**Product**
- A desktop delta 3D printer for plastic filament.
- For hobbyists and maker clubs who want tall prints from a small bench, and who look after their own machines.

**What it must do**
- Print at least 180 mm across and 300 mm high, at every point of that circle.
- Set height in steps of 0.05 mm or finer.
- Make empty moves at 300 mm/s anywhere over the circle.
- Print PLA and ABS: nozzle to 240 °C, bed to 110 °C.
- Run prints of ten hours on end.
- Keep the head from sinking onto the print when the power is cut.

**Limits**
- Bench space 600 x 450 mm and height 950 mm, with filament loaded. The mains cord and the host's lead don't count.
- 12 kg at most, ready to print.
- 230 V mains, 220 W at most.
- Dry rooms, 15 to 30 °C.

**Safety**
- One red switch stops every drive and heater.
- Metal that carries mains equipment is earthed.
- If a heater's own switch fails closed, something else must turn the heater off.

**Must fit**
- 1.75 mm filament on common spools: bore 50 to 57 mm, up to 78 mm wide.
- A host computer over USB, and a standard IEC C13 mains cord.

**Service**
- The owner can replace any wearing part with hand tools.

**Business**
- 50 printers a year.
- A cheap product: cost weighs heavily in every choice.
- We are a small workshop with a lathe, a mill, a laser cutter, filament printers and a board assembler nearby. Moulders, sheet-metal shops, foundries and catalogue suppliers are within reach.

The designer's answer:

**Arm length against the print circle**

The circle needs a radius of 90 mm. I lay the machine out for a 200 mm glass, radius 100. The towers stand 175 mm from the middle. With pivots 22 mm in from the tower and 33 mm out from the nozzle, the arms span 120 mm with the head central, and 210 mm at the far side of the brief's circle.

Arms of 250 mm then drop √(250² − 210²) = 136 mm. The carriage moves 210/136 = 1.55 mm for each millimetre of the head, so 300 mm/s needs 465 mm/s. Arms of 220 mm would drop only 66 mm and ask 960 mm/s. Arms of 300 mm stay steep, but near a tower they stand 50 mm taller and leave 298 mm of print height under the same top plate. So 250 it is.

**Driving the carriages**

A screw of 8 mm lead would have to turn at 465/8 = 58 rev/s, about 3,500 rpm, which is too fast for a cheap stepper. A toothed belt on a 40-tooth pulley moves 80 mm a turn and needs under 6 rev/s. At sixteenth steps that is 40 steps/mm, or 0.025 mm a step. A 20-tooth pulley would be finer, but it doubles the pulses to 37,000 a second for each motor, too near the limit of an 8-bit controller. The 40-tooth pulley also nearly matches a plain 22 mm ball bearing as idler, so the belt's runs stay almost parallel and its tension hardly changes with height.

The motor holds 0.44 N m with 1.7 A in both phases. A driver set to a peak of 1.4 A gets 0.44 × 1.4/(1.7 × √2) = 0.26 N m from it, or 0.26/0.0127 = 20 N at the belt. If one belt had to accelerate a 50 g carriage, two 9 g arms and the whole 100 g head at 10 m/s², it would need 1.7 N, plus at most about 1.9 N of hanging weight. Force is ample at low speed. What is left at 350 rpm on 12 V has to be measured.

**The feeder stays off the head**

A feeder on the head grips the filament close to the nozzle, but its stepper weighs 0.35 kg. That more than quadruples the head, and near a tower most of its 3.4 N would hang on one motor, whose detent holds 0.026/0.0127 = 2.0 N. The feeder therefore sits on the frame and pushes filament through a PTFE tube. A 13 mm toothed brass wheel gives 0.26/0.0065 = 40 N. The price is a long, springy tube, which makes starts and stops of the flow less crisp.

**Joints that swing 24 degrees without rattling**

Each tower has two parallel arms, 50 mm apart, which keep the head level. At the glass's edge they swing asin(100/250) = 24° sideways. Common ball rod ends tilt some 15°, so I use universal joints good for 30°.

A printed cross block turns on the 3 mm ground shank of a shoulder screw, in a reamed 3.03 mm hole. A printed fork turns on a stepped stainless pin pressed into the block. A wave washer pushes each block against its outer ear with 6 N, which takes up the end float. The arms are 5 mm carbon tubes bonded into the forks on one jig with two pins, so all six come out equal.

**A frame that leaves the bed open**

Six 8 mm hardened rods, 60 mm apart in pairs, are both guide and post. Alone they sway: 6 × 12EI/L³ over the free 670 mm is 10 N/mm. Panels on every side would cure that but close off the bed. One 2 mm aluminium angle round the rear right corner braces both directions and leaves the front and left open. It also carries the feeder, supply and boards. But the top plate can still turn about that corner, where only the rods resist, with about 5 N/mm at the front left tower. A brace on the left, such as crossed wires, has to be worked out and added.

The two plates are 9 mm acrylic. The motor brackets are the feet: at 44 mm high they just hide a 42.3 mm motor under the base plate. They leave the rear right corner bare, where the supply, panel and feeder hang, so a fourth, adjustable foot stands there. The idler brackets slide on the rods to tension the belts. Slots in the panel let the top plate follow, 4 mm either way.

**Heat at the nozzle and under the bed**

A one-piece brass nozzle screws through an aluminium heater block into a glass-filled PPS barrel. A PTFE liner runs down to the block's top, so soft filament touches only PTFE and the melt chamber, and no fan should be needed. The brass stem brings nearly 240 °C to the barrel's thread, though, and PPS bears only about 220 °C for long, so the barrel must change to PEEK. The head's ring and cap and the three switch holders are ABS, because they sit near the heat.

The bed is a bought 110 W heater board under 3 mm glass. Four widths of 48 mm masking tape cover a circle of 192 mm on it; three would leave glass bare inside the brief's 180 mm. It stands on 8 mm spacers over a reflecting foil, which should keep the acrylic below 60 °C; that is an estimate to be tested.

**Power, stop and wiring**

The bed takes 9.2 A, the nozzle 3.3 A and the drivers 2 A: 14.5 A at 12 V, or 174 W. A bought 22 A computer supply covers it. The stop is a red switch high on the panel, in the wire that starts the supply: off, it takes the 12 V from every drive and heater. In the mains cord it would be missing with any other standard cord. The host's lead keeps the controller awake, so the job must be ended before the switch is closed again. Nothing enforces that yet: the shield needs an input that senses the lost 12 V, so that the firmware ends the job itself.

The cord earths the supply's case, and a wire from there earths the panel. The case's threads all hold something already, so the wire's tag lies under a bracket's screw, on a brass bush that keeps the screw's grip off the PETG.

The supply runs only while a transistor on the shield holds its start wire low. The controller lets go if a heater runs away, and a reset does the same. The bed also has a 152 °C thermal fuse.

The head's leads arch to the panel in a loom with the feed tube tied to it. Ties on the hot end cap's post keep its pull off the leads.

**Making fifty a year**

Each printer has 44 printed pieces. At this volume moulds would hardly pay, so they are filament-printed, nearly all in PETG, with the bores that matter reamed in jigs. The plates are laser-cut and drilled, the panel is cut and bent once, and the hot end's barrel and nozzle are turned. The shield is our own board, made by the assembler. Motors, bushings, bearings, belts, pulleys, the other electronics and fasteners are bought.

**Building and repair**

Motors go into their brackets, then the base plate, fourth foot, bed, rods and lower switches. Carriages and idler brackets slide on from above, and the belts are tensioned by lifting each idler bracket with 50 N. The arms and head follow, then the top plate, the loaded panel and the wiring.

The bushings are held by cable ties, the nozzle has a 10 mm hexagon, and an arm comes off as a unit with two screws.

**Check against the brief**

*Print volume:* met. Tape covers the whole circle, 192 mm across. The nozzle covers 200 mm, with 347 mm of height at the edge nearest a tower and 377 mm in the middle.

*Height steps:* 0.025 mm as commanded; to be tested at the nozzle, as each newton of friction adds about 0.012 mm of lag.

*300 mm/s:* to be tested, for the motors' torque at speed.

*240 and 110 °C:* 240 °C is missed until the barrel is PEEK; both are then to be tested. So are *ten-hour prints* in a room at 30 °C, with PETG against warm motors.

*Head stays up without power:* to be tested. Detent holds 2.0 N against up to 1.9 N, or 2.0 N with a 10 g guard on the heater block, and only the bushings' wipers add to that.

*Space:* met, about 490 x 375 x 833 mm including the looms.

*Mass:* about 10 kg by estimate; to be weighed.

*Power:* 174 W at 80 % efficiency is 218 W; to be tested.

*Red switch:* met, with any standard cord, as it sits on the panel in the supply's start wire. *Earthing:* provided, by a wire from a screw in the supply's case to the panel; to be tested. *Second heater cut-off:* provided, but for the nozzle it relies on the firmware; to be tested.

*Spools:* met. The spindle is 49.4 mm across, with 80 mm above its foot. *USB and mains cord:* met, by the controller's USB B socket and the supply's C14 inlet.

*Hand-tool service:* met, with each bonded arm replaced whole. *Cost:* not costed; parts and working hours must be priced before release.

Weak spots remain:
- The belt pulls 50 N on the motor's shaft, 14 mm from its face. Motors of this size are often rated near 28 N at 20 mm, and 50 × 14 = 700 N mm is more than 28 × 20 = 560. The belts must run slacker or the motor be one rated for this load, and bearing life still needs a test.
- The front left switch holder reaches 1.2 mm above the hot bed. PETG softens near 80 °C, so the holders are ABS. That softens near 100 °C, so this holder's temperature over a bed at 110 °C must be measured, and the holder printed in polycarbonate if it comes near that.
- The supply, panel and feeder all load one side, so tipping must be tried, even with the fourth foot.
- The head passes the feeder with only about 2 mm to spare, by estimate. That is at the glass's edge: the gap must be measured, or the firmware must keep the nozzle to the brief's circle.
- Boards, hot end and moving arms are unguarded, and only firmware stops the nozzle at the bed. The boards need a vented cover, which is missed: their leads arch up to some 130 mm out from the panel, so the leads' paths and the drivers' cooling have to be worked out first. The heater block needs a guard of at most 10 g, as the detent has only 0.1 N to spare, and that is missed too. Its shape has to be worked out: when the head presses a lower switch, the holder stands only 24 mm from the nozzle's axis, and the barrel must still get its air. The arms' pinch, at 20 N a belt, must be measured; less current would ease it.

The model that follows has no cover, guard or left brace, its barrel is still PPS, and its shield doesn't sense the lost 12 V. All five must be put right, the belts' load on the motors brought within their rating, the arms' pinch measured and the open tests passed, before a printer is sold.

design.py (build123d, millimetres) builds the pieces and their assembly, and ends with product, the parts list, where each made piece names the folder of its shop programs. Its other words: bodies: what moves as one, the first standing still; joins: how the copies of a body hold; joints: a tree, each at 0 in the pose drawn; loops: pins that close a linkage; couples: gears, screws, belts and cables; followers: pushed along until they touch; cables: drawn only; order: each copy with the way it comes from, and how far; show: about six seconds of the product at work; yearly: how many are made in a year; spec: the ratings, loads, sizes and flows of such a product; drives: what moves each axis; tools: tool points with their payload. Part 1 of 4:

FILE: design.py
"""Linear delta filament printer.

Tower pieces are drawn with X across the tower, Y outward and the two smooth rods on Y = 0.
"""
import math

from build123d import *


# Towers
TOWER_RADIUS = 175
TOWER_TURN = {"A": 120, "B": 240, "C": 0}  # front left, front right, back
ROD_D, ROD_PITCH = 8, 60
ROD_LENGTH = 830
ROD_CHAMFER = 0.8
ROD_XS = (-ROD_PITCH / 2, ROD_PITCH / 2)
LEAD_IN, EDGE_BREAK = 0.5, 0.3

# Screws: clearance holes, pilots of thread-forming screws, heat-set inserts, nut pockets
M3_CLEAR, M4_CLEAR, M8_CLEAR = 3.4, 4.5, 8.4
M3_PILOT, SWITCH_PILOT = 2.5, 1.7
M3_INSERT, M4_INSERT, M6_INSERT = (4, 4), (5.6, 6), (8, 6)  # hole and length; the knurl, 0.7 wider, melts into the wall
CLINCH_HOLE, CLINCH_SHANK, CLINCH_BODY = 4.2, 0.9, (6.3, 1.5)  # M2.5 self-clinching nut
INSERT_ROOM, SWITCH_PILOT_L, M3_HEAD_ROOM, PUSH_FIT = 4, 8, 6.5, 0.3
M3_NUT_H, M3_NUT_POCKET = 2.4, 5.7
M3_WASHER_BORE, M3_WASHER_D, M3_WASHER_T = 3.2, 7, 0.5
M4_WASHER = (4.3, 9, 0.8)  # bore, outside, thickness

# Brackets
BASE_Z, TOP_Z = 44, 742  # undersides of the plates, with the belts tensioned
IDLER_BRACKET_H = 28
WEB_IN, WEB_OUT, WEB_FILLET = -10, -5, 3
IDLER_BOSS_RS, SWITCH_SEAT_H = (10.5, 8), 16
CLAMP_W, CLAMP_TIP, CLAMP_SLIT = 12, 12.5, 1.5
CLAMP_SCREW_Y, CLAMP_SCREW_PITCH, CLAMP_NUT_SINK = 8, 14, 1.5
BOSS_Y, FIN_BOSS_Y = -12, -47
FIN_BOSS_R, FIN_BOSS_H, FIN_T = 6, 8, 5
MOTOR_Z, IDLER_Z = BASE_Z / 2, TOP_Z - IDLER_BRACKET_H / 2
MOTOR_CLAMP_ZS = [MOTOR_Z + k * CLAMP_SCREW_PITCH for k in (-1, 0, 1)]
IDLER_CLAMP_ZS = [IDLER_Z + k * CLAMP_SCREW_PITCH for k in (-0.5, 0.5)]

# NEMA 17 stepper
MOTOR_W, MOTOR_L, MOTOR_HOLES = 42.3, 48, 31
PILOT_D, PILOT_H, PILOT_HOLE = 22, 2, 22.4
SHAFT_D, SHAFT_L, SHAFT_FLAT, MOTOR_THREAD_L = 5, 24, 2, 4.5
MOTOR_SCREW_SEAT = 4  # an M3x8 ends 0.5 off the floor of the motor's thread
MOTOR_CORNERS = [(i * MOTOR_HOLES / 2, j * MOTOR_HOLES / 2) for i in (-1, 1) for j in (-1, 1)]

# GT2 belt, its pulley and the 608 idler
BELT_PITCH, BELT_W, BELT_BACK, BELT_TOOTH, BELT_CORD = 2, 6, 0.63, 0.75, 0.254
BELT_Y = 4
BELT_L = 1500  # endless; round pulley, idler and posts its cord runs 1502, a stretch that tensions it to 25 N
PULLEY_TEETH = 40  # 80 mm a turn: 40 steps a millimetre at sixteenth steps, 32 kHz at 800 mm/s
PULLEY_D = PULLEY_TEETH * BELT_PITCH / math.pi - 2 * BELT_CORD
TOOTH_R, TOOTH_FLARE, TOOTH_TIP_R = 0.555, 20, 0.15  # GT2 form: a round head between flaring flanks
HUB_D, HUB_L = 16, 6
FLANGE_D, FLANGE_T, TOOTH_W = 32, 1, 7
TEETH_Z = HUB_L + FLANGE_T
PULLEY_L = TEETH_Z + TOOTH_W + FLANGE_T
PULLEY_Y = BELT_Y - TOOTH_W / 2 - TEETH_Z
IDLER_BEARING = (8, 12.5, 22, 7)  # bore, inner ring, outside, width
SHIM_T, GUIDE_WASHER_D, GUIDE_WASHER_T, M8_WASHER_T = 1, 24, 2, 1.6
IDLER_SEAT_Y = BELT_Y - IDLER_BEARING[3] / 2 - SHIM_T - GUIDE_WASHER_T

# Carriage; Z = 0 is the height of its pivots
BUSHING_D, BUSHING_L = 15, 24  # LM8UU
CARRIAGE_TOP = 4
CARRIAGE_BOTTOM = CARRIAGE_TOP - BUSHING_L
WALL_IN, WALL_OUT = -8, -3
EARS_ROOT, GUSSET, TIE_TUNNEL = -6, 11, (1.8, 3.2)
CRADLE_R, CRADLE_LIP = 10, -1.5
TIE_W, TIE_T, TIE_HEAD_PROUD, TIE_ZS = 2.5, 1, 0.8, (0, -16)
POST_XS, POST_ROOT, POST_TIP, POST_CORNER_R = (-11, -5.5), 0.6, 10.5, 1.2
NOSE_AT, NOSE_R, MIDDLE_POST_X = (-6.2, -8), 2.25, POST_XS[0] + TIE_T  # x, z of the middle post's round end, and its flat side
GRIP_SLOT, TIP_GAP = 1, 2.5  # between the posts: sawn for a belt's back of 0.63 to 0.76, and open at their tips for the tie
GRIP_XS, GROOVE_D, GROOVE_SINK = (-9.2, -9.2 + BELT_PITCH), 1.4, 0.2  # the outer posts' drilled grooves for the belt's teeth
GROOVES = [(x, NOSE_AT[1] + side * (NOSE_R + GRIP_SLOT + GROOVE_SINK)) for side in (-1, 1) for x in GRIP_XS]
POST_ZS = ((CARRIAGE_BOTTOM, NOSE_AT[1] - NOSE_R - TIP_GAP), (NOSE_AT[1] + NOSE_R + TIP_GAP, CARRIAGE_TOP))
HOMING_AT, HOMING_HEAD_Z = (-15, -14), 10

# Universal joints and diagonal rods
ARM_LENGTH, ARM_PITCH = 250, 50
CARRIAGE_OFFSET, EFFECTOR_OFFSET = 22, 33
EARS_W, EARS_T, EAR_R = 76, 8, 5
EAR_THROAT, EARS_MIDDLE = 12, 24
PIVOT_D, PIVOT_HOLE, PIVOT_THREAD = 3, 3.03, (2.5, 4)  # a ground shoulder in a reamed hole
PIVOT_NUT_SINK, PIVOT_NUT_POCKET = 2, 5.2
PIVOT_L = (EARS_W - EARS_MIDDLE) / 2 - PIVOT_NUT_SINK
WAVE_T, WAVE_FREE, WAVE_ROOM = 0.12, 1, 0.6  # a bowed washer, 15 N/mm, keeps each cross block against its outer ear with 6 N
JOINT_PLAY = 0.2  # of a fork along its pin: square to the rod, so it doesn't move the nozzle
PITCH_RANGE, SWING = (20, 90), 30  # of a rod: below level, and to each side
BLOCK_L, BLOCK_T, BLOCK_W = 13.5, 8, 9.6
FORK_L, FORK_W, FORK_T, FORK_CROTCH, FORK_CHAMFER = 23, 15.4, 8, 8.5, 1.5
FORK_HOLES, FORK_PIN_PLAY, FORK_PIN_PRESS = (5, 4.5), 0.03, 0.05  # under the pin's head, and in the block and the far leg
FORK_PIN_DS = (FORK_HOLES[0] - FORK_PIN_PLAY, FORK_HOLES[1] + FORK_PIN_PRESS, FORK_HOLES[1] - FORK_PIN_PLAY)
FORK_PIN_HEAD, FORK_PIN_KEY, FORK_PIN_HOLE = (6.5, 1.5), 2.5, 3.2
FORK_PIN_TOP = FORK_W / 2 + JOINT_PLAY + FORK_PIN_HEAD[1]
TUBE_D, TUBE_BORE, TUBE_START = 5, 3, 12
SOCKET_D, SOCKET_END_ROOM = 5.2, 0.2  # drilled, for a glue line of 0.1 and a tube that is cut a little long
SOCKET_L = FORK_L - TUBE_START + SOCKET_END_ROOM
ARM_XS = (-ARM_PITCH / 2, ARM_PITCH / 2)

# Effector; Z = 0 is the height of its pivots
EFFECTOR_AT = (-85, 0, 138)
RING_D, OPENING_D, MOUNT_R, MOUNT_BOSS_R, MOUNT_NUT_SINK = 60, 40, 25, 4.5, 4
BAR_DEPTH, LUG_R, LUG_SIZE = 16, 35, (28, 10)
PROBE_R, PROBE_TIP_Z = 44, -24  # the three screws that press the lower switches
GROOVE_PLATE_D, GROOVE_PLATE_T = 58, 5
CAP_D, CAP_H, CAP_ARM_W, CAP_WINDOW = 23, 6, 8, 12.5
CAP_GAP = 0.2  # under its arms, so that the screws press it on the collar
TIE_POST_YS, TIE_POST_W, TIE_POST_H, TIE_WAIST = (-12.5, -8), 10, 30, 8  # the cap's post for the hot end's leads and their loom
POST_TIE_ZS, LEADS_D = (11, 26), 3.2  # over the cap's underside: the lower tie grips the four leads, the upper one the loom

COLLAR_D, COLLAR_H, NECK_D, NECK_H = 16, 4, 12, 5.3
BARREL_L, BARREL_CORE_D, FEED_TUBE_D, FEED_TUBE_BORE, TUBE_SEAT = 33.5, 9, 4, 2, 4.1
COOLING_PITCH, COOLING_GAP, COOLING_GROOVES, COOLING_FROM = 3, 1.5, 4, 11.5
HOT_THREAD, HOT_TAP_DRILL, THREAD_CHAMFER, MELT_BORE, ORIFICE = 8, 6.8, 0.85, 2, 0.5
STEM_GAP, STEM_ENTRY, BARREL_THREAD_L = 1.5, 10.5, 8.5  # in the open, and in the barrel
BARREL_WEB_Z, BARREL_WEB_BORE = 23, 2.2  # the liner ends under this web, the feed tube on it
FITTING_THREAD, FITTING_THREAD_L, FITTING_H = 6, 5, 12
FITTING_TAP_L, FITTING_DRILL = 5.5, (5, 7)
HEATER_BLOCK_XS, HEATER_BLOCK_W, HEATER_BLOCK_H = (-11, 16), 16, 10
CARTRIDGE_D, CARTRIDGE_X, THERMISTOR_D, THERMISTOR_X, THERMISTOR_L, THERMISTOR_OUT = 6, 8.5, 3, -7.5, 15, 3
NOZZLE_CONE_H, NOZZLE_HEX_H, NOZZLE_AF, NOZZLE_NOSE_L = 2, 3, 10, 3.5
NOZZLE_TIP_D, NOZZLE_CONE_D, NOZZLE_RELIEF_D, NOZZLE_RELIEF_L, ORIFICE_L = 1.2, 5.2, 6.3, 2.5, 1.5
NOZZLE_SHOULDER = NOZZLE_CONE_H + NOZZLE_HEX_H
LINER_SEAT = NOZZLE_SHOULDER + HEATER_BLOCK_H
NOZZLE_L = LINER_SEAT + STEM_GAP + STEM_ENTRY
LINER_L = STEM_GAP + BARREL_WEB_Z
COLLAR_Z = EARS_T / 2 + GROOVE_PLATE_T
CAP_Z = COLLAR_Z + CAP_GAP
BARREL_Z = COLLAR_Z + COLLAR_H - BARREL_L
NOZZLE_Z = BARREL_Z + STEM_ENTRY - NOZZLE_L
HEATER_BLOCK_Z = NOZZLE_Z + NOZZLE_SHOULDER

# Plates and panel
PLATE_THICK, PLATE_HALF_W, PLATE_FRONT, PLATE_CORNER_R = 9, 166, -119, 5
PLATE_BACK = TOWER_RADIUS + WEB_OUT
BASE_TOP = BASE_Z + PLATE_THICK
FOOT_AT, FOOT_PAD, FOOT_STUD_L, M8_NUT_H = (148, 166), (25, 12), 60, 6.8  # the fourth foot, under the corner that the panel loads
PANEL_T, PANEL_BEND_R, PANEL_CORNER_R = 2, 2, 2
TENSION_SLOT = 8  # the top plate moves with the idlers, 4 up or down: 8 of belt each way for its tolerance and bedding in
PANEL_FRONT, PANEL_BACK, PANEL_LEFT, PANEL_ZS = -10, 186, 66, (28, 808)
PANEL_X, PANEL_Y = PLATE_HALF_W + PANEL_T, PANEL_BACK + PANEL_T
LOBE_XS = (72, 88)  # here the plates' back edge runs out to the panel
SIDE_SCREW_YS = (7, 80)
BACK_SCREW_XS = (100,)
DOWEL_D, DOWEL_HOLE, DOWEL_INSET, EDGE_HOLE_L = 8, 8.1, 12, 21  # cross dowels take the panel's screws
CLIP_THREAD_L, CLIP_DRILL_L = 11, 14
PLATE_MID_ZS = (BASE_Z + PLATE_THICK / 2, TOP_Z + PLATE_THICK / 2)
LOOM_D, LOOM_BORE, LOOM_RIB, LOOM_PITCH, CLIP_DROP, CLIP_T = 10, 7, 1, 3.5, 12, 2

# Bed: a 214 mm heater board with holes on 209 mm
BED_W, BED_HOLES, PCB_T, BED_SPACER_H = 214, 209, 1.6, 8
BED_PAD_X, BED_HOLE, FOIL_CORNER, FOIL_T = 4, 3.2, 36, 0.1
BED_FUSE_AT, BED_FUSE_SIZE = (12, -72), (7.5, 20, 3.6)
LEAD_CLIP_Y, LEAD_CLIP_SIZE, BED_LEAD_D = -113, (12, 9, 3.6), 2.2
GLASS_W, GLASS_T = 200, 3
TAPE_W, TAPE_T, TAPE_FRONT, TAPE_STRIP_X = 48, 0.2, -74, 72
BED_Z = BASE_TOP + BED_SPACER_H
GLASS_Z = BED_Z + PCB_T
GLASS_TOP = GLASS_Z + GLASS_T
BED_CORNERS = [(i * BED_HOLES / 2, j * BED_HOLES / 2) for i in (-1, 1) for j in (-1, 1)]

# Microswitches, measured from the middle between their two holes
SWITCH_L, SWITCH_T, SWITCH_HOLES = 20, 6.4, 9.5
SWITCH_BACK, SWITCH_FACE, SWITCH_LEVER, SWITCH_TAGS = -3, 7, 10.5, -6
SWITCH_HINGE, SWITCH_SWING = (-9, 7.8), 10
PLUNGER_X, PLUNGER_SIZE = -3, (2, 2.4)  # it trips 0.5 down; SWITCH_STROKE at the lever takes it 0.9 down
HOME_SWITCH_X = -17
HOME_SWITCH_Z = TOP_Z - IDLER_BRACKET_H + SWITCH_FACE
HOLDER_H, HOLDER_YS, HOLDER_STEP_Y, HOLDER_STEP_H, HOLDER_CHAMFER = 28, (-49, 3), -26, 14, 3
LOWER_SWITCH_Y, LOWER_SWITCH_Z, LOWER_SWITCH_END = -25, 21, 22

# The firmware keeps it over the bed, whose height it finds at the three lower switches.
SWITCH_STROKE = 2
HOME_Z = HOME_SWITCH_Z - SWITCH_LEVER + SWITCH_STROKE - HOMING_HEAD_Z - 3
LOWEST_Z = 180

# Feeder, from the middle of its motor's face
FEEDER_AT = (106, 162, 319)
FEEDER_PLATE_T, FEEDER_FRONT, FEEDER_HALF_H = 7.5, -20, 29
FEEDER_BACK = PANEL_BACK - FEEDER_AT[1]
FEEDER_MOUNT_ZS = (-23.5, 23.5)
FILAMENT_D, FILAMENT_X, FILAMENT_BITE = 1.75, -16.5, 0.1
WHEEL_MODULE, WHEEL_TEETH, WHEEL_W, WHEEL_HUB_D, WHEEL_HUB_L = 0.5, 24, 6, 10.5, 6
WHEEL_D = WHEEL_MODULE * (WHEEL_TEETH + 2)
PINCH_BEARING = (5, 8.5, 16, 5)  # 625: bore, inner ring, outside, width
FILAMENT_Y = -(WHEEL_D + FILAMENT_D) / 2 + FILAMENT_BITE
PINCH_Y = FILAMENT_Y - (FILAMENT_D + PINCH_BEARING[2]) / 2
GUIDE_FRONT, GUIDE_GAP, GUIDE_W, GUIDE_BORE, FEEDER_CORNER_R = -10, 12, 19, 2.4, 2
FUNNEL_D, FUNNEL_L, WHEEL_ROOM = 4.2, 2.5, WHEEL_D + 1
PORT_Z, PORT_W = 36, 13  # inlet and outlet
LEVER_W, LEVER_YS, LEVER_ZS = 17.5, (-21, -11), (-20.5, 26.5)
LEVER_RELIEF, LEVER_FLOOR, SLEEVE_D, SLEEVE_L = 1.2, 1, 5, 18
LEVER_PIVOT, LEVER_CHAMFER, LEVER_HOLE, PINCH_ROOM, PINCH_PIN_L = MOTOR_CORNERS[0], 1.5, 3.8, 0.6, 16
PAD_W, PAD_H, PAD_T, PAD_CORNER_R, PAD_SQUEEZE = 22, 20, 8, 3, 0.8
PAD_Z, PAD_SCREW_PITCH, PAD_HOLE = 19, 10, 4
PAD_SCREW_XS = [FILAMENT_X + k * PAD_SCREW_PITCH / 2 for k in (-1, 1)]
GROMMET_AT, LOOM_HOLE_AT = (172, 338), (74, 250)  # y, z in the panel
GROMMET_HOLE, LOOM_HOLE, GROMMET_LIPS = 8, 16, (1.5, 2)  # its lips outside and inside

# TFX power supply and its brackets
SUPPLY_SIZE, SUPPLY_AT = (65, 85, 175), (PANEL_X, 90, 78)
SUPPLY_FAN_D, SUPPLY_FAN_Z, SUPPLY_FAN_HOLES, GUARD_T = 76, 130, 71.5, 1.6
SUPPLY_INLET, SUPPLY_OUTLET = (32, 52), (46, 68)
SUPPLY_THREAD, SUPPLY_THREAD_L, SUPPLY_HOLE_X, SUPPLY_HOLE_YS = 3.5, 6, 59, (6, 79)  # TFX12V: 6-32 UNC in the corners of the inlet's face
WEDGE_H, WEDGE_W, WEDGE_TIP, WEDGE_LIP = 22, 16, 3, (3, 4)
WEDGE_TOP_Y, WEDGE_SEAT, WEDGE_INSERT_ZS = 34, 3, (5, 14)
WEDGE_HOLE, WEDGE_HEAD_ROOM, WEDGE_BUSH = 6.2, 10, (3.7, 6)
STOP_AT, STOP_HOLE, STOP_FLANGE, STOP_DEPTHS = (30, 680), 20.2, (23, 2), (14, 21)  # the red switch: y, z in the panel; its body and its tags reach this far in
EARTH_AT = (128, 66)

# Controller (Mega 2560 outline) and shield; X runs up the panel
MEGA_L, MEGA_W, PIN_PITCH = 101.6, 53.3, 2.54
MEGA_AT = (55, 152)
MEGA_HOLES = ((14, 2.5), (15.2, 50.8), (96.5, 2.5), (90.2, 50.8))
MEGA_HEADERS = [(x, 50.8) for x in (32.77, 54.61, 77.47)] + [(x, 2.54) for x in (36.83, 59.69, 82.55)]
USB_Y, SOCKET_H, PIN_W, PIN_HOLE, SOCKET_GRIP = 38, 8.5, 0.64, 1, 0.04
HEADER_H, HEADER_BODY_H = 7.5, 2.5  # stacking headers: the terminals' pins end 3.2 over the USB socket's shell
BOARD_PLATE_T, BOARD_PLATE_MARGIN, BOARD_SPACER_H = 3, 6, 3
SHIELD_YS = (-3.5, 57)
SHIELD_Z = PCB_T + SOCKET_H + HEADER_H
DRIVER_ROWS, DRIVER_H = 12.7, 12.6
DRIVERS = [(x, y) for y in (14, 36) for x in (43, 67)]  # A, B, C, feeder
MOTOR_PLUGS = [(x, y + 11) for x, y in DRIVERS]
SENSOR_PLUGS = [(x, y) for x in (85, 96) for y in (12, 22, 32, 42)]  # home A to C, nozzle; lower A to C, bed
POWER_ON_PLUG, STOP_PLUG = (96, 52), (96, 2)
PLUG_H, USB_PLUG_L, MAINS_PLUG_L, PLUG_GRIP_L = 13, 38, 36, 14
USB_CORD_D, MAINS_CORD_D = 4, 6.5
TERMINALS = [(5, y) for y in (46, 29, 12)]  # supply, bed, hot end
TERMINAL_PITCH, TERMINAL_HOLE, TERMINAL_ENTRY = 5.08, 1.3, 4

# Filament coil, and the bowl on the bed
SPOOL_AT, COIL_D, COIL_CORE_D, SPOOL_FLANGE_T = (0, -25), 124, 70, 3
COIL_H, SPOOL_BORE = 72, 50
SPINDLE_D, SPINDLE_H, SPINDLE_WALL, SPINDLE_FOOT = SPOOL_BORE - 0.6, 82, 2, (76, 2)  # through both flanges of the usual spools, with bores of 50 to 57
SPINDLE_SCREW_XS, SPINDLE_BOSS = (-14, 14), (12, 12)
GUIDE_TUBE_AT, GUIDE_TUBE_R = (154, 170), 50  # where it passes the top plate, and its bends
BOWL_AT = (-12, 5)
BOWL_R, BOWL_FOOT_R, BOWL_H, BOWL_WALL, BOWL_BELLY, BOWL_HUB_RS = 73, 50, 34, 2, 5, (30, 21)

UP = (Align.CENTER, Align.CENTER, Align.MIN)
DOWN = (Align.CENTER, Align.CENTER, Align.MAX)
X, Y, Z = Vector(1, 0, 0), Vector(0, 1, 0), Vector(0, 0, 1)
TOWERS = {name: Rot(0, 0, turn) * Pos(0, TOWER_RADIUS, 0) for name, turn in TOWER_TURN.items()}

# Holes in the plates' edges (x, y, outward) and in the panel (across, z, diameter)
PANEL_EDGE_HOLES = [(PLATE_HALF_W, y, X) for y in SIDE_SCREW_YS] + [(x, PANEL_BACK, Y) for x in BACK_SCREW_XS]
CLIP_EDGE_HOLES = [(0, PLATE_FRONT, -Y), (-PLATE_HALF_W, 70, -X)]
DOWELS = [(x - DOWEL_INSET * out.X, y - DOWEL_INSET * out.Y) for x, y, out in PANEL_EDGE_HOLES]
SPINDLE_SCREWS = [(SPOOL_AT[0] + x, SPOOL_AT[1]) for x in SPINDLE_SCREW_XS]
WEDGES = [(SUPPLY_AT[1] + y, SUPPLY_AT[2], -1) for y in SUPPLY_HOLE_YS] + [(SUPPLY_AT[1] + WEDGE_TOP_Y, SUPPLY_AT[2] + SUPPLY_SIZE[2], 1)]
PANEL_SIDE_HOLES = [(y, PLATE_MID_ZS[0], M4_CLEAR) for y in SIDE_SCREW_YS] + [(y, z + way * dz, M4_CLEAR) for y, z, way in WEDGES for dz in WEDGE_INSERT_ZS]
PANEL_SIDE_HOLES += [(*GROMMET_AT, GROMMET_HOLE), (*LOOM_HOLE_AT, LOOM_HOLE), (*EARTH_AT, M4_CLEAR), (*STOP_AT, STOP_HOLE)]
PANEL_BACK_HOLES = [(x, PLATE_MID_ZS[0], M4_CLEAR) for x in BACK_SCREW_XS] + [(FEEDER_AT[0] + FILAMENT_X, FEEDER_AT[2] + z, M4_CLEAR) for z in FEEDER_MOUNT_ZS]
PANEL_BOARD_HOLES = [(MEGA_AT[0] - y, MEGA_AT[1] + x) for x, y in MEGA_HOLES]


def facing(point, axis, x_dir=None):
    """The place at point whose Z lies along axis."""
    return Location(Plane(point, x_dir=x_dir or (Y if abs(Vector(axis).X) > 0.9 else X), z_dir=axis))


def block(xs, ys, zs, mode=Mode.ADD):
    """A box between the given limits."""
    with Locations((min(xs), min(ys), min(zs))):
        Box(*(abs(b - a) for a, b in (xs, ys, zs)), align=Align.MIN, mode=mode)


def peg(point, axis, d, length, mode=Mode.ADD):
    """A cylinder from point along axis."""
    with Locations(facing(point, axis)):
        Cylinder(d / 2, length, align=UP, mode=mode)


def hole(point, axis, d, depth, lead_in=0):
    """A flat-bottomed hole from point along axis, its mouth chamfered by lead_in."""
    peg(point, axis, d, depth, Mode.SUBTRACT)
    if lead_in:
        with Locations(facing(point, axis)):
            Cone(d / 2 + lead_in, d / 2, lead_in, align=UP, mode=Mode.SUBTRACT)


def hexagon(point, axis, across_flats, length, mode=Mode.ADD, x_dir=None):
    """A hexagonal prism from point along axis, a corner toward x_dir."""
    with BuildSketch(Plane(facing(point, axis, x_dir))) as section:
        RegularPolygon(across_flats / 2, 6, major_radius=False)
    extrude(section.sketch, length, mode=mode)


def turned(profile, mode=Mode.ADD):
    """A body of revolution about Z from (radius, z) points."""
    with BuildSketch(Plane.XZ) as section:
        Polygon(*profile, align=None)
    revolve(section.sketch, Axis.Z, mode=mode)


def drill_point(d):
    return d / 2 / math.tan(math.radians(59))


def drilled_hole(point, axis, d, depth, lead_in=0):
    """A blind hole from point along axis, which ends in the drill's point."""
    hole(point, axis, d, depth, lead_in)
    with Locations(facing(Vector(point) + axis * depth, axis)):
        Cone(d / 2, 0, drill_point(d), align=UP, mode=Mode.SUBTRACT)


def polar(radius, degrees):
    return radius * math.cos(math.radians(degrees)), radius * math.sin(math.radians(degrees))


def row(count, pitch=PIN_PITCH):
    """Even places about 0."""
    return [(k - (count - 1) / 2) * pitch for k in range(count)]


# ---------------------------------------------------------------- towers

def make_smooth_rod():
    with BuildPart() as rod:
        Cylinder(ROD_D / 2, ROD_LENGTH, align=UP)
        chamfer(rod.edges().filter_by(GeomType.CIRCLE), ROD_CHAMFER)
    return rod.part


def rod_clamps(bottom, top, screw_zs):
    """What both brackets share: a web, two split rod clamps, and two bosses for the plate's screws."""
    half = (ROD_PITCH + CLAMP_W) / 2
    with BuildSketch(Plane.XY.offset(bottom)) as plan:
        with Locations((0, WEB_IN)):
            Rectangle(2 * half, CLAMP_TIP - WEB_IN, align=(Align.CENTER, Align.MIN))
        with Locations((0, WEB_OUT)):
            Rectangle(ROD_PITCH - CLAMP_W, 2 * CLAMP_TIP, align=(Align.CENTER, Align.MIN), mode=Mode.SUBTRACT)
        fillet(plan.vertices().filter_by_position(Axis.Y, WEB_OUT, WEB_OUT), WEB_FILLET)
        with Locations([(x, WEB_IN) for x in ROD_XS]):
            Rectangle(CLAMP_W, 2 * (WEB_IN - BOSS_Y))
        with Locations([(x, BOSS_Y) for x in ROD_XS]):
            Circle(CLAMP_W / 2)
    extrude(plan.sketch, top - bottom)
    for x in ROD_XS:
        out = X * math.copysign(1, x)
        hole((x, 0, top), -Z, ROD_D, top - bottom, LEAD_IN)
        hole((x, 0, bottom), Z, ROD_D, LEAD_IN, LEAD_IN)
        block((x - CLAMP_SLIT / 2, x + CLAMP_SLIT / 2), (0, CLAMP_TIP), (bottom, top), Mode.SUBTRACT)
        hole((x, BOSS_Y, top), -Z, M4_INSERT[0], M4_INSERT[1] + INSERT_ROOM)
        for z in screw_zs:
            inner_face = Vector(x, CLAMP_SCREW_Y, z) - out * CLAMP_W / 2
            hole(inner_face, out, M3_CLEAR, CLAMP_W)
            hexagon(inner_face, out, M3_NUT_POCKET, CLAMP_NUT_SINK, Mode.SUBTRACT, Z)


def make_motor_bracket():
    with BuildPart() as bracket:
        rod_clamps(0, BASE_Z, MOTOR_CLAMP_ZS)
        for x in ROD_XS:
            with BuildSketch(Plane.YZ.offset(x)):
                root = BOSS_Y - CLAMP_W / 2 + 1
                Polygon((root, 1), (root, BASE_Z), (FIN_BOSS_Y, BASE_Z), (FIN_BOSS_Y, BASE_Z - FIN_BOSS_H), align=None)
            extrude(amount=FIN_T / 2, both=True)
            peg((x, FIN_BOSS_Y, BASE_Z), -Z, 2 * FIN_BOSS_R, FIN_BOSS_H)
            hole((x, FIN_BOSS_Y, BASE_Z), -Z, M4_INSERT[0], FIN_BOSS_H + FIN_BOSS_R)
        # NEMA 17 face; the pilot's hole is a teardrop, so that it prints without support
        with BuildSketch(Plane.XZ.offset(-WEB_OUT)):
            with Locations((0, MOTOR_Z)):
                Circle(PILOT_HOLE / 2)
                Rectangle(PILOT_HOLE / 2, PILOT_HOLE / 2, rotation=-135, align=(Align.MIN, Align.MIN))
                with Locations(MOTOR_CORNERS):
                    Circle(M3_CLEAR / 2)
        extrude(amount=WEB_OUT - WEB_IN, mode=Mode.SUBTRACT)
        for x, z in MOTOR_CORNERS:
            hole((x, WEB_IN + MOTOR_SCREW_SEAT, MOTOR_Z + z), Y, M3_HEAD_ROOM, WEB_OUT - WEB_IN - MOTOR_SCREW_SEAT)
    return bracket.part


def make_idler_bracket():
    """Z = 0 is the idler's axis."""
    half_h, switch_z = IDLER_BRACKET_H / 2, HOME_SWITCH_Z - IDLER_Z
    with BuildPart() as bracket:
        rod_clamps(-half_h, half_h, [z - IDLER_Z for z in IDLER_CLAMP_ZS])
        with Locations(facing((0, WEB_OUT, 0), Y)):
            Cone(*IDLER_BOSS_RS, IDLER_SEAT_Y - WEB_OUT, align=UP)
        hole((0, IDLER_SEAT_Y, 0), -Y, M8_CLEAR, IDLER_SEAT_Y - WEB_IN, LEAD_IN)
        # seat of the home switch
        block((HOME_SWITCH_X - SWITCH_L / 2 - PUSH_FIT, 0), (BOSS_Y - CLAMP_W, WEB_IN), (-half_h, SWITCH_SEAT_H - half_h), Mode.SUBTRACT)
        for side in (-1, 1):
            hole((HOME_SWITCH_X + side * SWITCH_HOLES / 2, WEB_IN, switch_z), Y, SWITCH_PILOT, SWITCH_PILOT_L)
    return bracket.part


def gt2_tooth(play=0):
    """A belt's tooth, or with play its groove. It rises along Y from the land at Y = 0, and its foot lies 0.2 under that."""
    x, y = polar(TOOTH_R + play, TOOTH_FLARE)
    y += BELT_TOOTH - TOOTH_R
    foot = x + (y + 0.2) * math.tan(math.radians(TOOTH_FLARE))
    with BuildSketch(mode=Mode.PRIVATE) as tooth:
        with BuildLine():
            ThreePointArc((x, y), (0, BELT_TOOTH + play), (-x, y))
            Polyline((-x, y), (-foot, -0.2), (foot, -0.2), (x, y))
        make_face()
    return tooth.sketch


def make_pulley():
    """GT2 pulley with its hub and flanges."""
    groove = Rot(0, 0, 90) * gt2_tooth(0.01)
    with BuildPart() as pulley:
        peg((0, 0, 0), Z, HUB_D, HUB_L)
        for z in (HUB_L, TEETH_Z + TOOTH_W):
            peg((0, 0, z), Z, FLANGE_D, FLANGE_T)
        with BuildSketch(Plane.XY.offset(TEETH_Z)) as teeth:
            Circle(PULLEY_D / 2)
            with PolarLocations(PULLEY_D / 2, PULLEY_TEETH):
                add(groove, mode=Mode.SUBTRACT)
            fillet(teeth.vertices().filter_by(lambda v: math.hypot(v.X, v.Y) > PULLEY_D / 2 - 0.01), TOOTH_TIP_R)
        extrude(amount=TOOTH_W)
        hole((0, 0, 0), Z, SHAFT_D, PULLEY_L, EDGE_BREAK)
        hole((0, 0, HUB_L / 2), X, 3, HUB_D)  # M3
    return pulley.part


def make_ring(bore, outside, thickness, hanging=False):
    """Washers, spacers, rings and, hanging from Z = 0, inserts."""
    with BuildPart() as ring:
        with BuildSketch():
            Circle(outside / 2)
            Circle(bore / 2, mode=Mode.SUBTRACT)
        extrude(amount=-thickness if hanging else thickness)
    return ring.part


def make_belt():
    """Z = 0 is the floor. The teeth are drawn on the straight runs only."""
    land_low, land_high = PULLEY_D / 2, IDLER_BEARING[2] / 2 + BELT_TOOTH
    land = lambda z: land_low + (land_high - land_low) * (z - MOTOR_Z) / (IDLER_Z - MOTOR_Z)
    tooth = ((-0.6, 0), (-0.35, BELT_TOOTH), (0.35, BELT_TOOTH), (0.6, 0))
    middles = range(int(MOTOR_Z) + 3 * BELT_PITCH, int(IDLER_Z), BELT_PITCH)
    toothed = [(land_low, MOTOR_Z), *((land(z + dz) - rise, z + dz) for z in middles for dz, rise in tooth), (land_high - BELT_TOOTH, IDLER_Z)]
    back = [(land_low + BELT_BACK, MOTOR_Z), (land_high + BELT_BACK, IDLER_Z)]

    def loop(run):
        (low, _), (high, _) = run[0], run[-1]
        right, left = (Wire.make_polygon([(side * x, 0, z) for x, z in run[::side]], close=False).edges() for side in (1, -1))
        over = Edge.make_three_point_arc((high, 0, IDLER_Z), (0, 0, IDLER_Z + high), (-high, 0, IDLER_Z))
        under = Edge.make_three_point_arc((-low, 0, MOTOR_Z), (0, 0, MOTOR_Z - low), (low, 0, MOTOR_Z))
        return Wire([*right, over, *left, under])

    with BuildPart() as belt:
        extrude(Pos(0, BELT_Y - BELT_W / 2, 0) * Face(loop(back), [loop(toothed)]), BELT_W, dir=Y, clean=False)
    return belt.part


# ---------------------------------------------------------------- carriages, rods, effector

def ears(y, back):
    """Section of the bar that carries two universal joints on the axis at y; it reaches to back."""
    with BuildSketch(Plane.YZ) as side:
        with Locations((y, 0)):
            Circle(EAR_R)
        with Locations(((y + back) / 2, 0)):
            Rectangle(abs(back - y), EARS_T)
        Rectangle(4 * EARS_W, EARS_T, mode=Mode.INTERSECT)
    return side.sketch


def ear_cuts(y, way):
    """Gaps for the two joints, the screws' hole and their hidden nuts; the bar's root lies toward way."""
    gaps = [(x - math.copysign(WAVE_ROOM / 2, x), BLOCK_L + WAVE_ROOM, EAR_THROAT) for x in ARM_XS]
    with BuildPart() as cuts:
        with BuildSketch():
            for x, width, throat in (*gaps, (0, EARS_MIDDLE, EAR_THROAT + 2)):
                with Locations((x, y + way * (throat - width))):
                    SlotOverall(2 * width, width, rotation=90)
        extrude(amount=BUSHING_L, both=True)
        peg((-EARS_W / 2, y, 0), X, PIVOT_HOLE, EARS_W)
        hexagon((-EARS_MIDDLE / 2 - PIVOT_NUT_SINK, y, 0), X, PIVOT_NUT_POCKET, EARS_MIDDLE + 2 * PIVOT_NUT_SINK)
    return cuts.part


def middle_post(start, more=0):
    """The section that the belt's back runs round, seen along Y, from X = start; more widens it."""
    with BuildSketch(mode=Mode.PRIVATE) as post:
        with Locations(NOSE_AT):
            Circle(NOSE_R + more)
            Rectangle(NOSE_AT[0] - start, 2 * (NOSE_R + more), align=(Align.MAX, Align.CENTER))
    return post.sketch


def gripped_teeth():
    """Places of the belt's teeth that lie in the outer posts."""
    return [Location((x, NOSE_AT[1] + side * (NOSE_R + BELT_BACK)), 90 - 90 * side) for x in GRIP_XS for side in (-1, 1)]


def make_carriage():
    post = middle_post(MIDDLE_POST_X)
    with BuildPart() as carriage:
        extrude(ears(-CARRIAGE_OFFSET, EARS_ROOT), EARS_W / 2, both=True)
        with BuildSketch(Plane.YZ):  # gusset under the ears
            Polygon((EARS_ROOT, -EARS_T / 2), (EARS_ROOT - GUSSET, -EARS_T / 2), (EARS_ROOT, -EARS_T / 2 - GUSSET), align=None)
        extrude(amount=EARS_W / 2, both=True)
        add(ear_cuts(-CARRIAGE_OFFSET, 1), mode=Mode.SUBTRACT)
        with BuildSketch(Plane.XY.offset(CARRIAGE_BOTTOM)):
            with Locations([(x, 0) for x in ROD_XS]):
                Circle(CRADLE_R)
            with Locations((0, CRADLE_LIP)):
                Rectangle(2 * EARS_W, CRADLE_R * 2, align=(Align.CENTER, Align.MIN), mode=Mode.SUBTRACT)
            with Locations((0, WALL_IN)):
                Rectangle(ROD_PITCH, WALL_OUT - WALL_IN, align=(Align.CENTER, Align.MIN))
        extrude(amount=BUSHING_L)
        for x in ROD_XS:  # LM8UU seats, and tunnels for their ties
            hole((x, 0, CARRIAGE_BOTTOM), Z, BUSHING_D, BUSHING_L)
            for z in TIE_ZS:
                with BuildSketch(Plane.XY.offset(z)):
                    with Locations((x, 0)):
                        Circle(CRADLE_R + TIE_TUNNEL[0])
                        Circle(CRADLE_R, mode=Mode.SUBTRACT)
                extrude(amount=TIE_TUNNEL[1] / 2, both=True, mode=Mode.SUBTRACT)
        # Three posts. The belt is pushed in edgewise: its teeth mesh in the outer two, and the middle one lets it lift by half a tooth at most
        block(POST_XS, (WALL_OUT, POST_ROOT), (CARRIAGE_BOTTOM, CARRIAGE_TOP))
        for zs in POST_ZS:
            block(POST_XS, (BELT_Y + BELT_W / 2, POST_TIP), zs)
        with BuildSketch(Plane.XZ.offset(-POST_ROOT)) as jaws:
            with Locations((POST_XS[0], CARRIAGE_BOTTOM)):
                Rectangle(POST_XS[1] - POST_XS[0], BUSHING_L, align=Align.MIN)
            with Locations(NOSE_AT):
                Rectangle(BUSHING_L, 2 * (NOSE_R + GRIP_SLOT), mode=Mode.SUBTRACT)
            for end, radius in ((0, POST_CORNER_R), (-1, POST_CORNER_R / 2)):
                fillet(jaws.vertices().group_by(Axis.X)[end].sort_by(Axis.Y)[1:3], radius)
        extrude(amount=POST_ROOT - BELT_Y - BELT_W / 2)
        for x, z in GROOVES:
            drilled_hole((x, POST_TIP, z), -Y, GROOVE_D, POST_TIP - POST_ROOT)
        with BuildSketch(Plane.XZ.offset(-WALL_OUT)):
            add(post)
        extrude(amount=WALL_OUT - POST_TIP)
        hole((*HOMING_AT, CARRIAGE_TOP), -Z, M3_PILOT, BUSHING_L)
    return carriage.part


def make_bushing():
    """LM8UU, with its wipers sunk in the ends."""
    with BuildPart() as bushing:
        Cylinder(BUSHING_D / 2, BUSHING_L, align=UP)
        chamfer(bushing.edges().filter_by(GeomType.CIRCLE), 0.4)
        hole((0, 0, 0), Z, ROD_D + 0.04, BUSHING_L)
        hole((0, 0, 0), Z, 12.5, 0.5)
        hole((0, 0, BUSHING_L), -Z, 12.5, 0.5)
    return bushing.part


def make_bushing_tie():
    """Drawn tight round the cradle and the bushing; its head lies toward +X."""
    lip = math.sqrt(CRADLE_R ** 2 - CRADLE_LIP ** 2)
    touch = math.degrees(math.atan2(CRADLE_LIP, lip) + math.acos(BUSHING_D / 2 / CRADLE_R))
    tx, ty = polar(BUSHING_D / 2, touch)
    with BuildPart() as tie:
        with BuildSketch(mode=Mode.PRIVATE) as inside:
            with BuildLine():
                ThreePointArc((-lip, CRADLE_LIP), (0, -CRADLE_R), (lip, CRADLE_LIP))
                Line((lip, CRADLE_LIP), (tx, ty))
                ThreePointArc((tx, ty), (0, BUSHING_D / 2), (-tx, ty))
                Line((-tx, ty), (-lip, CRADLE_LIP))
            make_face()
        with BuildSketch():
            offset(inside.sketch, TIE_T)
            add(inside.sketch, mode=Mode.SUBTRACT)
        extrude(amount=TIE_W / 2, both=True)
        with Locations(Rot(0, 0, touch) * Pos(BUSHING_D / 2 + 2, -1.5, 0)):
            Box(3.4, 4.5, 4.5)
    return tie.part


def make_belt_bight():
    """The length of the belt that leaves the run, goes round the middle post with its teeth outward, and comes back."""
    post, land, tooth = middle_post(POST_XS[0]), middle_post(POST_XS[0], BELT_BACK), gt2_tooth()
    with BuildPart() as bight:
        with BuildSketch(Plane.XZ.offset(-BELT_Y)):
            add(land)
            add(post, mode=Mode.SUBTRACT)
            with Locations(gripped_teeth()):
                add(tooth)
            with Locations(NOSE_AT), PolarLocations(NOSE_R + BELT_BACK, 4, -67.5, 180):
                add(tooth, rotation=-90)
        extrude(amount=BELT_W / 2, both=True)
    return bight.part


def make_belt_tie():
    """Woven round the tips of the posts, it shuts the slots so that the belt can't slide out edgewise."""
    (x0, x1), ((z0, z1), (z2, z3)) = POST_XS, POST_ZS
    low, high = (NOSE_AT[1] + side * (NOSE_R + TIE_T) for side in (-1, 1))
    with BuildPart() as tie:
        with BuildSketch(mode=Mode.PRIVATE) as inside:
            Polygon((x0 - 0.2, z0), (x1, z0), (x1, z1), (x0, low), (x0, high), (x1, z2), (x1, z3), (x0 - 0.2, z3), align=None)
        with BuildSketch(Plane.XZ.offset(-POST_TIP + 0.5)):
            offset(inside.sketch, TIE_T)
            add(inside.sketch, mode=Mode.SUBTRACT)
        extrude(amount=TIE_W)
        block((x1 + 0.3, x1 + 4), (POST_TIP - 3.3, POST_TIP + 1), (z0, z0 + 4.5))
    return tie.part


def make_cross_block():
    """It pitches about X; the fork swings about Y."""
    with BuildPart() as cross:
        hexagon((-BLOCK_L / 2, 0, 0), X, BLOCK_T, BLOCK_L)
        hexagon((0, -BLOCK_W / 2, 0), Y, BLOCK_T, BLOCK_W)
        hole((-BLOCK_L / 2, 0, 0), X, PIVOT_HOLE, BLOCK_L, EDGE_BREAK)
        hole((BLOCK_L / 2, 0, 0), -X, PIVOT_HOLE, 1, EDGE_BREAK)
        hole((0, -BLOCK_W / 2, 0), Y, FORK_HOLES[1], BLOCK_W)
    return cross.part


def make_fork_pin():
    """It is pressed into the cross block up to its shoulder, and the pivot screw passes through it at Z = 0 and locks it there.
    Its two journals carry the fork; a key in its head turns the cross hole into line."""
    (near, seat, far), (head_d, head_h) = (d / 2 for d in FORK_PIN_DS), FORK_PIN_HEAD
    tip, neck = -FORK_W / 2, FORK_PIN_TOP - head_h
    with BuildPart() as pin:
        turned([(0, tip), (far - EDGE_BREAK, tip), (far, tip + EDGE_BREAK), (far, -BLOCK_W / 2), (seat, LEAD_IN - BLOCK_W / 2), (seat, BLOCK_W / 2), (near, BLOCK_W / 2), (near, neck),
                (head_d / 2, neck), (head_d / 2, FORK_PIN_TOP - head_h / 2), ((head_d - head_h) / 2, FORK_PIN_TOP), (0, FORK_PIN_TOP)])
        hole((-head_d, 0, 0), X, FORK_PIN_HOLE, 2 * head_d)
        drilled_hole((0, 0, FORK_PIN_TOP), -Z, FORK_PIN_KEY, head_h + 1)
        hexagon((0, 0, FORK_PIN_TOP), -Z, FORK_PIN_KEY, head_h, Mode.SUBTRACT)
    return pin.part


def make_wave_washer():
    """As it sits, squeezed from WAVE_FREE: its rim stands on Z = 0, and its crest bears on the cross block."""
    r = M3_WASHER_D / 2
    with BuildPart() as washer:
        with BuildSketch(Plane.XZ):
            with BuildLine():
                for z in (0, WAVE_T):
                    SagittaArc((-r, z), (r, z), WAVE_ROOM - WAVE_T)
                for x in (-r, r):
                    Line((x, 0), (x, WAVE_T))
            make_face()
        extrude(amount=M3_WASHER_D, both=True)
        peg((0, 0, 0), Z, M3_WASHER_D - 0.02, WAVE_FREE, Mode.INTERSECT)
        hole((0, 0, 0), Z, M3_WASHER_BORE, WAVE_FREE)
    return washer.part

def make_fork():
    """It swings about Y; the tube leaves along X."""
    with BuildPart() as fork:
        with BuildSketch():
            Polygon((-FORK_T / 2, -FORK_W / 2), (FORK_CROTCH, -FORK_W / 2), (FORK_L, -FORK_T / 2), (FORK_L, FORK_T / 2), (FORK_CROTCH, FORK_W / 2), (-FORK_T / 2, FORK_W / 2), align=None)
        extrude(amount=FORK_T / 2, both=True)
        with BuildSketch(Plane.XZ):
            with Locations((FORK_L, 0)):
                SlotCenterToCenter(2 * FORK_L, FORK_T)
        extrude(amount=FORK_W, both=True, mode=Mode.INTERSECT)
        flanks = fork.edges().filter_by(GeomType.LINE).filter_by(lambda e: FORK_CROTCH + 1 < e.center().X < FORK_L - 1)
        chamfer(flanks, FORK_CHAMFER)
        with BuildSketch():
            RectangleRounded(2 * FORK_CROTCH, BLOCK_W + 2 * JOINT_PLAY, 1)
        extrude(amount=FORK_T, both=True, mode=Mode.SUBTRACT)
        for side, d in zip((-1, 1), FORK_HOLES):
            hole((0, 0, 0), side * Y, d, FORK_W)
        drilled_hole((FORK_L, 0, 0), -X, SOCKET_D, SOCKET_L, EDGE_BREAK)
    return fork.part


def make_effector():
    with BuildPart() as effector:
        Cylinder(RING_D / 2, EARS_T)
        bar = extrude(ears(EFFECTOR_OFFSET, EFFECTOR_OFFSET - BAR_DEPTH), EARS_W / 2, both=True, mode=Mode.PRIVATE)
        with PolarLocations(0, 3):
            add(bar)
        with PolarLocations(0, 3):
            add(ear_cuts(EFFECTOR_OFFSET, -1), mode=Mode.SUBTRACT)
        with BuildSketch():
            with PolarLocations(MOUNT_R, 3, 90):  # bosses of the hot end's screws
                Circle(MOUNT_BOSS_R)
                with Locations((-3, 0)):
                    Rectangle(6, EARS_MIDDLE + 2)
            with PolarLocations(LUG_R, 3, 30):  # lugs between the joints
                SlotOverall(*LUG_SIZE)
        extrude(amount=EARS_T / 2, both=True)
        hole((0, 0, -EARS_T / 2), Z, OPENING_D, EARS_T)
        for turn in TOWER_TURN.values():
            x, y = polar(MOUNT_R, turn + 90)
            hole((x, y, -EARS_T / 2), Z, M3_CLEAR, EARS_T)
            hexagon((x, y, -EARS_T / 2), Z, M3_NUT_POCKET, MOUNT_NUT_SINK, Mode.SUBTRACT, Vector(*polar(1, turn)))
            hole((*polar(PROBE_R, turn + 150), -EARS_T / 2), Z, M3_PILOT, EARS_T)
    return effector.part


def make_diagonal_tube():
    with BuildPart() as tube:
        peg((TUBE_START, 0, 0), X, TUBE_D, ARM_LENGTH - 2 * TUBE_START)
        hole((0, 0, 0), X, TUBE_BORE, ARM_LENGTH)
    return tube.part


# ---------------------------------------------------------------- hot end

def make_groove_plate():
    """Its slot takes the barrel's neck, and lets the heater's leads through."""
    with BuildPart() as plate:
        with BuildSketch():
            Circle(GROOVE_PLATE_D / 2)
            with Locations((0, -GROOVE_PLATE_D / 2)):
                SlotCenterToCenter(GROOVE_PLATE_D, NECK_D + PUSH_FIT, rotation=90, mode=Mode.SUBTRACT)
            with PolarLocations(MOUNT_R, 3, 90):
                Circle(M3_CLEAR / 2, mode=Mode.SUBTRACT)
        extrude(amount=GROOVE_PLATE_T)
    return plate.part


def make_hot_end_cap():
    """It centres the barrel's collar and presses it on the groove plate. Its post takes the loom's pull off the heater's and thermistor's leads."""
    front, back = TIE_POST_YS
    step = (TIE_POST_W - TIE_WAIST) / 2
    waist = TIE_W + PUSH_FIT
    with BuildPart() as cap:
        with BuildSketch():
            with PolarLocations(MOUNT_R / 2, 3, 90):
                SlotCenterToCenter(MOUNT_R, CAP_ARM_W)
            Circle(CAP_D / 2)
            Rectangle(TIE_POST_W + 2 * step, -front, align=(Align.CENTER, Align.MAX))
            with PolarLocations(MOUNT_R, 3, 90):
                Circle(M3_CLEAR / 2, mode=Mode.SUBTRACT)
        extrude(amount=CAP_H)
        # The post flares at its root, and has a waist for each tie; all its slopes are 45 degrees
        flank = [(TIE_POST_W / 2 + step, CAP_H), (TIE_POST_W / 2, CAP_H + step)]
        for z in POST_TIE_ZS:
            flank += [(TIE_POST_W / 2, z - waist / 2 - step), (TIE_WAIST / 2, z - waist / 2), (TIE_WAIST / 2, z + waist / 2), (TIE_POST_W / 2, z + waist / 2 + step)]
        flank.append((TIE_POST_W / 2, TIE_POST_H))
        with BuildSketch(Plane.XZ.offset(-back)):
            Polygon(*flank, *[(-x, z) for x, z in reversed(flank)], align=None)
        extrude(amount=back - front)
        hole((0, 0, 0), Z, COLLAR_D + PUSH_FIT, COLLAR_H - CAP_GAP, LEAD_IN)
        with BuildSketch():  # the tube fitting's window; the four ledges that it leaves on the collar print as bridges
            Rectangle(CAP_WINDOW, CAP_WINDOW)
            Circle((COLLAR_D + PUSH_FIT) / 2, mode=Mode.INTERSECT)
        extrude(amount=CAP_H, mode=Mode.SUBTRACT)
    return cap.part


def make_post_tie(d):
    """Drawn tight round a waist of the cap's post and a bundle of diameter d in front of it."""
    (front, back), half = TIE_POST_YS, TIE_WAIST / 2
    centre = Vector(0, front - d / 2)
    reach = Vector(half, front if d < TIE_WAIST else back) - centre  # the corner at which the tie leaves the post
    tx, ty = polar(d / 2, math.degrees(math.atan2(reach.Y, reach.X) - math.acos(d / 2 / reach.length)))
    with BuildPart() as tie:
        with BuildSketch(mode=Mode.PRIVATE) as inside:
            with Locations((0, front)):
                Rectangle(TIE_WAIST, back - front, align=(Align.CENTER, Align.MIN))
            with Locations(centre):
                Circle(d / 2)
                Polygon((tx, ty), (reach.X, reach.Y), (-reach.X, reach.Y), (-tx, ty), align=None)
        with BuildSketch():
            offset(inside.sketch, TIE_T)
            add(inside.sketch, mode=Mode.SUBTRACT)
        extrude(amount=TIE_W / 2, both=True)
        with Locations((0, front - d - 0.2, 0)):
            Box(4, 3.8, 4, align=(Align.CENTER, Align.MAX, Align.CENTER))
    return tie.part


def make_barrel():
    """Groove mount: collar 16, neck 12. The nozzle's stem seals on the floor of its thread, and presses the liner against its web."""
    with BuildPart() as barrel:
        Cylinder(COLLAR_D / 2, BARREL_L, align=UP)
        with BuildSketch(Plane.XZ):
            with Locations([(BARREL_CORE_D / 2, COOLING_FROM + k * COOLING_PITCH) for k in range(COOLING_GROOVES)]):
                Rectangle(COLLAR_D, COOLING_GAP, align=Align.MIN)
            with Locations((NECK_D / 2, BARREL_L - COLLAR_H - NECK_H)):
                Rectangle(COLLAR_D, NECK_H, align=Align.MIN)
        revolve(axis=Axis.Z, mode=Mode.SUBTRACT)
        hole((0, 0, 0), Z, BARREL_WEB_BORE, BARREL_L)
        hole((0, 0, 0), Z, TUBE_SEAT, BARREL_WEB_Z)
        hole((0, 0, 0), Z, HOT_TAP_DRILL, STEM_ENTRY)
        hole((0, 0, 0), Z, HOT_THREAD, BARREL_THREAD_L)
        hole((0, 0, BARREL_L), -Z, FITTING_THREAD, FITTING_TAP_L)
        drilled_hole((0, 0, BARREL_L), -Z, *FITTING_DRILL)  # the feed tube seats in the drill's point
    return barrel.part


def make_heater_block():
    middle, front = HEATER_BLOCK_H / 2, HEATER_BLOCK_W / 2
    with BuildPart() as heater:
        block(HEATER_BLOCK_XS, (-front, front), (0, HEATER_BLOCK_H))
        hole((0, 0, 0), Z, HOT_THREAD, HEATER_BLOCK_H)
        hole((CARTRIDGE_X, front, middle), -Y, CARTRIDGE_D, HEATER_BLOCK_W)
        hole((THERMISTOR_X, front, middle), -Y, THERMISTOR_D, HEATER_BLOCK_W)
        hole((THERMISTOR_X, 0, middle), -Z, 3, middle)  # M3
        hole((CARTRIDGE_X, 0, middle), X, 3, HEATER_BLOCK_W)  # M3
    return heater.part


def make_nozzle():
    """Tip, melt chamber and stem in one, so that the melt meets no joint but the liner's seat. The block is tightened on its hexagon."""
    root, major = NOZZLE_RELIEF_D / 2, HOT_THREAD / 2
    relief, nose = NOZZLE_SHOULDER + NOZZLE_RELIEF_L, NOZZLE_L - NOZZLE_NOSE_L
    with BuildPart() as nozzle:
        turned([(0, 0), (NOZZLE_TIP_D / 2, 0), (NOZZLE_CONE_D / 2, NOZZLE_CONE_H), (root, NOZZLE_SHOULDER), (root, relief), (major, relief),
                (major, nose - THREAD_CHAMFER), (root, nose), (root, NOZZLE_L), (0, NOZZLE_L)])
        hexagon((0, 0, NOZZLE_CONE_H), Z, NOZZLE_AF, NOZZLE_HEX_H)
        hole((0, 0, NOZZLE_L), -Z, TUBE_SEAT, NOZZLE_L - LINER_SEAT)
        drilled_hole((0, 0, LINER_SEAT), -Z, MELT_BORE, LINER_SEAT - ORIFICE_L - drill_point(MELT_BORE))
        hole((0, 0, 0), Z, ORIFICE, NOZZLE_SHOULDER)
    return nozzle.part


def make_pin(d, length):
    """Dowel, heater cartridge and thermistor."""
    with BuildPart() as pin:
        Cylinder(d / 2, length, align=UP)
        chamfer(pin.edges().filter_by(GeomType.CIRCLE), d / 15)
    return pin.part


def make_tube_fitting():
    """PC4-M6 push fitting, bored through for the tube."""
    with BuildPart() as fitting:
        hexagon((0, 0, 0), Z, 10, 7)
        peg((0, 0, 7), Z, 9, 3)
        peg((0, 0, 10), Z, 7.5, FITTING_H - 10)
        peg((0, 0, 0), -Z, FITTING_THREAD, FITTING_THREAD_L)
        hole((0, 0, FITTING_H), -Z, TUBE_SEAT, FITTING_H + FITTING_THREAD_L)
    return fitting.part


# ---------------------------------------------------------------- feeder

def make_feeder_body():
    left = FILAMENT_X - GUIDE_W / 2
    with BuildPart() as body:
        with BuildSketch(Plane.YZ):
            with Locations((FEEDER_FRONT, 0)):
                RectangleRounded(FEEDER_BACK - FEEDER_FRONT, 2 * FEEDER_HALF_H, FEEDER_CORNER_R, align=(Align.MIN, Align.CENTER))
        extrude(amount=-FEEDER_PLATE_T)
        with BuildSketch(Plane.YZ):  # filament guides under and over the wheel
            with Locations((GUIDE_FRONT, 0)):
                RectangleRounded(FEEDER_BACK - GUIDE_FRONT, 2 * FEEDER_HALF_H, FEEDER_CORNER_R, align=(Align.MIN, Align.CENTER))
            port_h = PORT_Z - LEVER_ZS[1] - 1
            with Locations([(FILAMENT_Y, z) for z in row(2, 2 * PORT_Z - port_h)]):
                Rectangle(PORT_W, port_h)
            Rectangle(4 * FEEDER_BACK, GUIDE_GAP, mode=Mode.SUBTRACT)
        extrude(amount=left)
        hole((0, 0, 0), -X, PILOT_HOLE, PILOT_H + LEAD_IN)  # NEMA 17
        hole((-PILOT_H - LEAD_IN, 0, 0), -X, WHEEL_ROOM, -left, (PILOT_HOLE - WHEEL_ROOM) / 2)
        hole((-FEEDER_PLATE_T, *LEVER_PIVOT), X, M3_WASHER_D + PUSH_FIT, M3_WASHER_T)  # the lever's sleeve stands on a washer
        for corner in MOTOR_CORNERS:
            hole((0, *corner), -X, M3_CLEAR, FEEDER_PLATE_T)
            if corner != LEVER_PIVOT:
                hole((-MOTOR_SCREW_SEAT, *corner), -X, M3_HEAD_ROOM, -left)
        hole((FILAMENT_X, FILAMENT_Y, -PORT_Z), Z, GUIDE_BORE, 2 * PORT_Z)
        for side in (-1, 1):  # the fittings' inserts; the tubes seat in the cones
            hole((FILAMENT_X, FILAMENT_Y, side * PORT_Z), -side * Z, M6_INSERT[0], FITTING_DRILL[1])
            drilled_hole((FILAMENT_X, FILAMENT_Y, side * PORT_Z), -side * Z, *FITTING_DRILL)
        with Locations((FILAMENT_X, FILAMENT_Y, GUIDE_GAP / 2)):  # this funnel catches a curled end
            Cone(FUNNEL_D / 2, GUIDE_BORE / 2, FUNNEL_L, align=UP, mode=Mode.SUBTRACT)
        for x in PAD_SCREW_XS:
            hole((x, GUIDE_FRONT, PAD_Z), Y, M3_INSERT[0], M3_INSERT[1] + INSERT_ROOM)
        for z in FEEDER_MOUNT_ZS:
            hole((FILAMENT_X, FEEDER_BACK, z), -Y, M4_INSERT[0], M4_INSERT[1] + INSERT_ROOM)
    return body.part


def make_feeder_lever():
    """X = 0 is the filament's plane. The bearing's pin is shut in between the lever's floor and the body."""
    bore, ring, outside, width = PINCH_BEARING
    with BuildPart() as lever:
        with BuildSketch(Plane.YZ) as side_view:
            with Locations((LEVER_YS[0], LEVER_ZS[0])):
                Rectangle(LEVER_YS[1] - LEVER_YS[0], LEVER_ZS[1] - LEVER_ZS[0], align=Align.MIN)
            chamfer(side_view.vertices(), LEVER_CHAMFER)
        extrude(amount=LEVER_W / 2, both=True)
        block((-width / 2 - PINCH_ROOM, width / 2 + PINCH_ROOM), LEVER_YS, (-outside / 2 - 1, outside / 2 + 1), Mode.SUBTRACT)
        for side in (-1, 1):  # these bear on the inner ring only
            with Locations(facing((side * (width / 2 + PINCH_ROOM), PINCH_Y, 0), -side * X)):
                Cone(ring / 2, ring / 2 - 0.5, 0.5, align=UP)
        block((-LEVER_W / 2, LEVER_W / 2), (LEVER_YS[1] - LEVER_RELIEF, LEVER_YS[1]), (outside / 2 + 1, LEVER_ZS[1]), Mode.SUBTRACT)
        hole((LEVER_W / 2, PINCH_Y, 0), -X, bore + PUSH_FIT, LEVER_W - LEVER_FLOOR, EDGE_BREAK)
        hole((LEVER_W / 2, PINCH_Y, 0), -X, bore / 2, LEVER_W)  # to push the pin out
        hole((-LEVER_W / 2, *LEVER_PIVOT), X, SLEEVE_D + JOINT_PLAY, LEVER_W, EDGE_BREAK)
        for x in PAD_SCREW_XS:
            hole((x - FILAMENT_X, LEVER_YS[0], PAD_Z), Y, LEVER_HOLE, LEVER_W)
    return lever.part
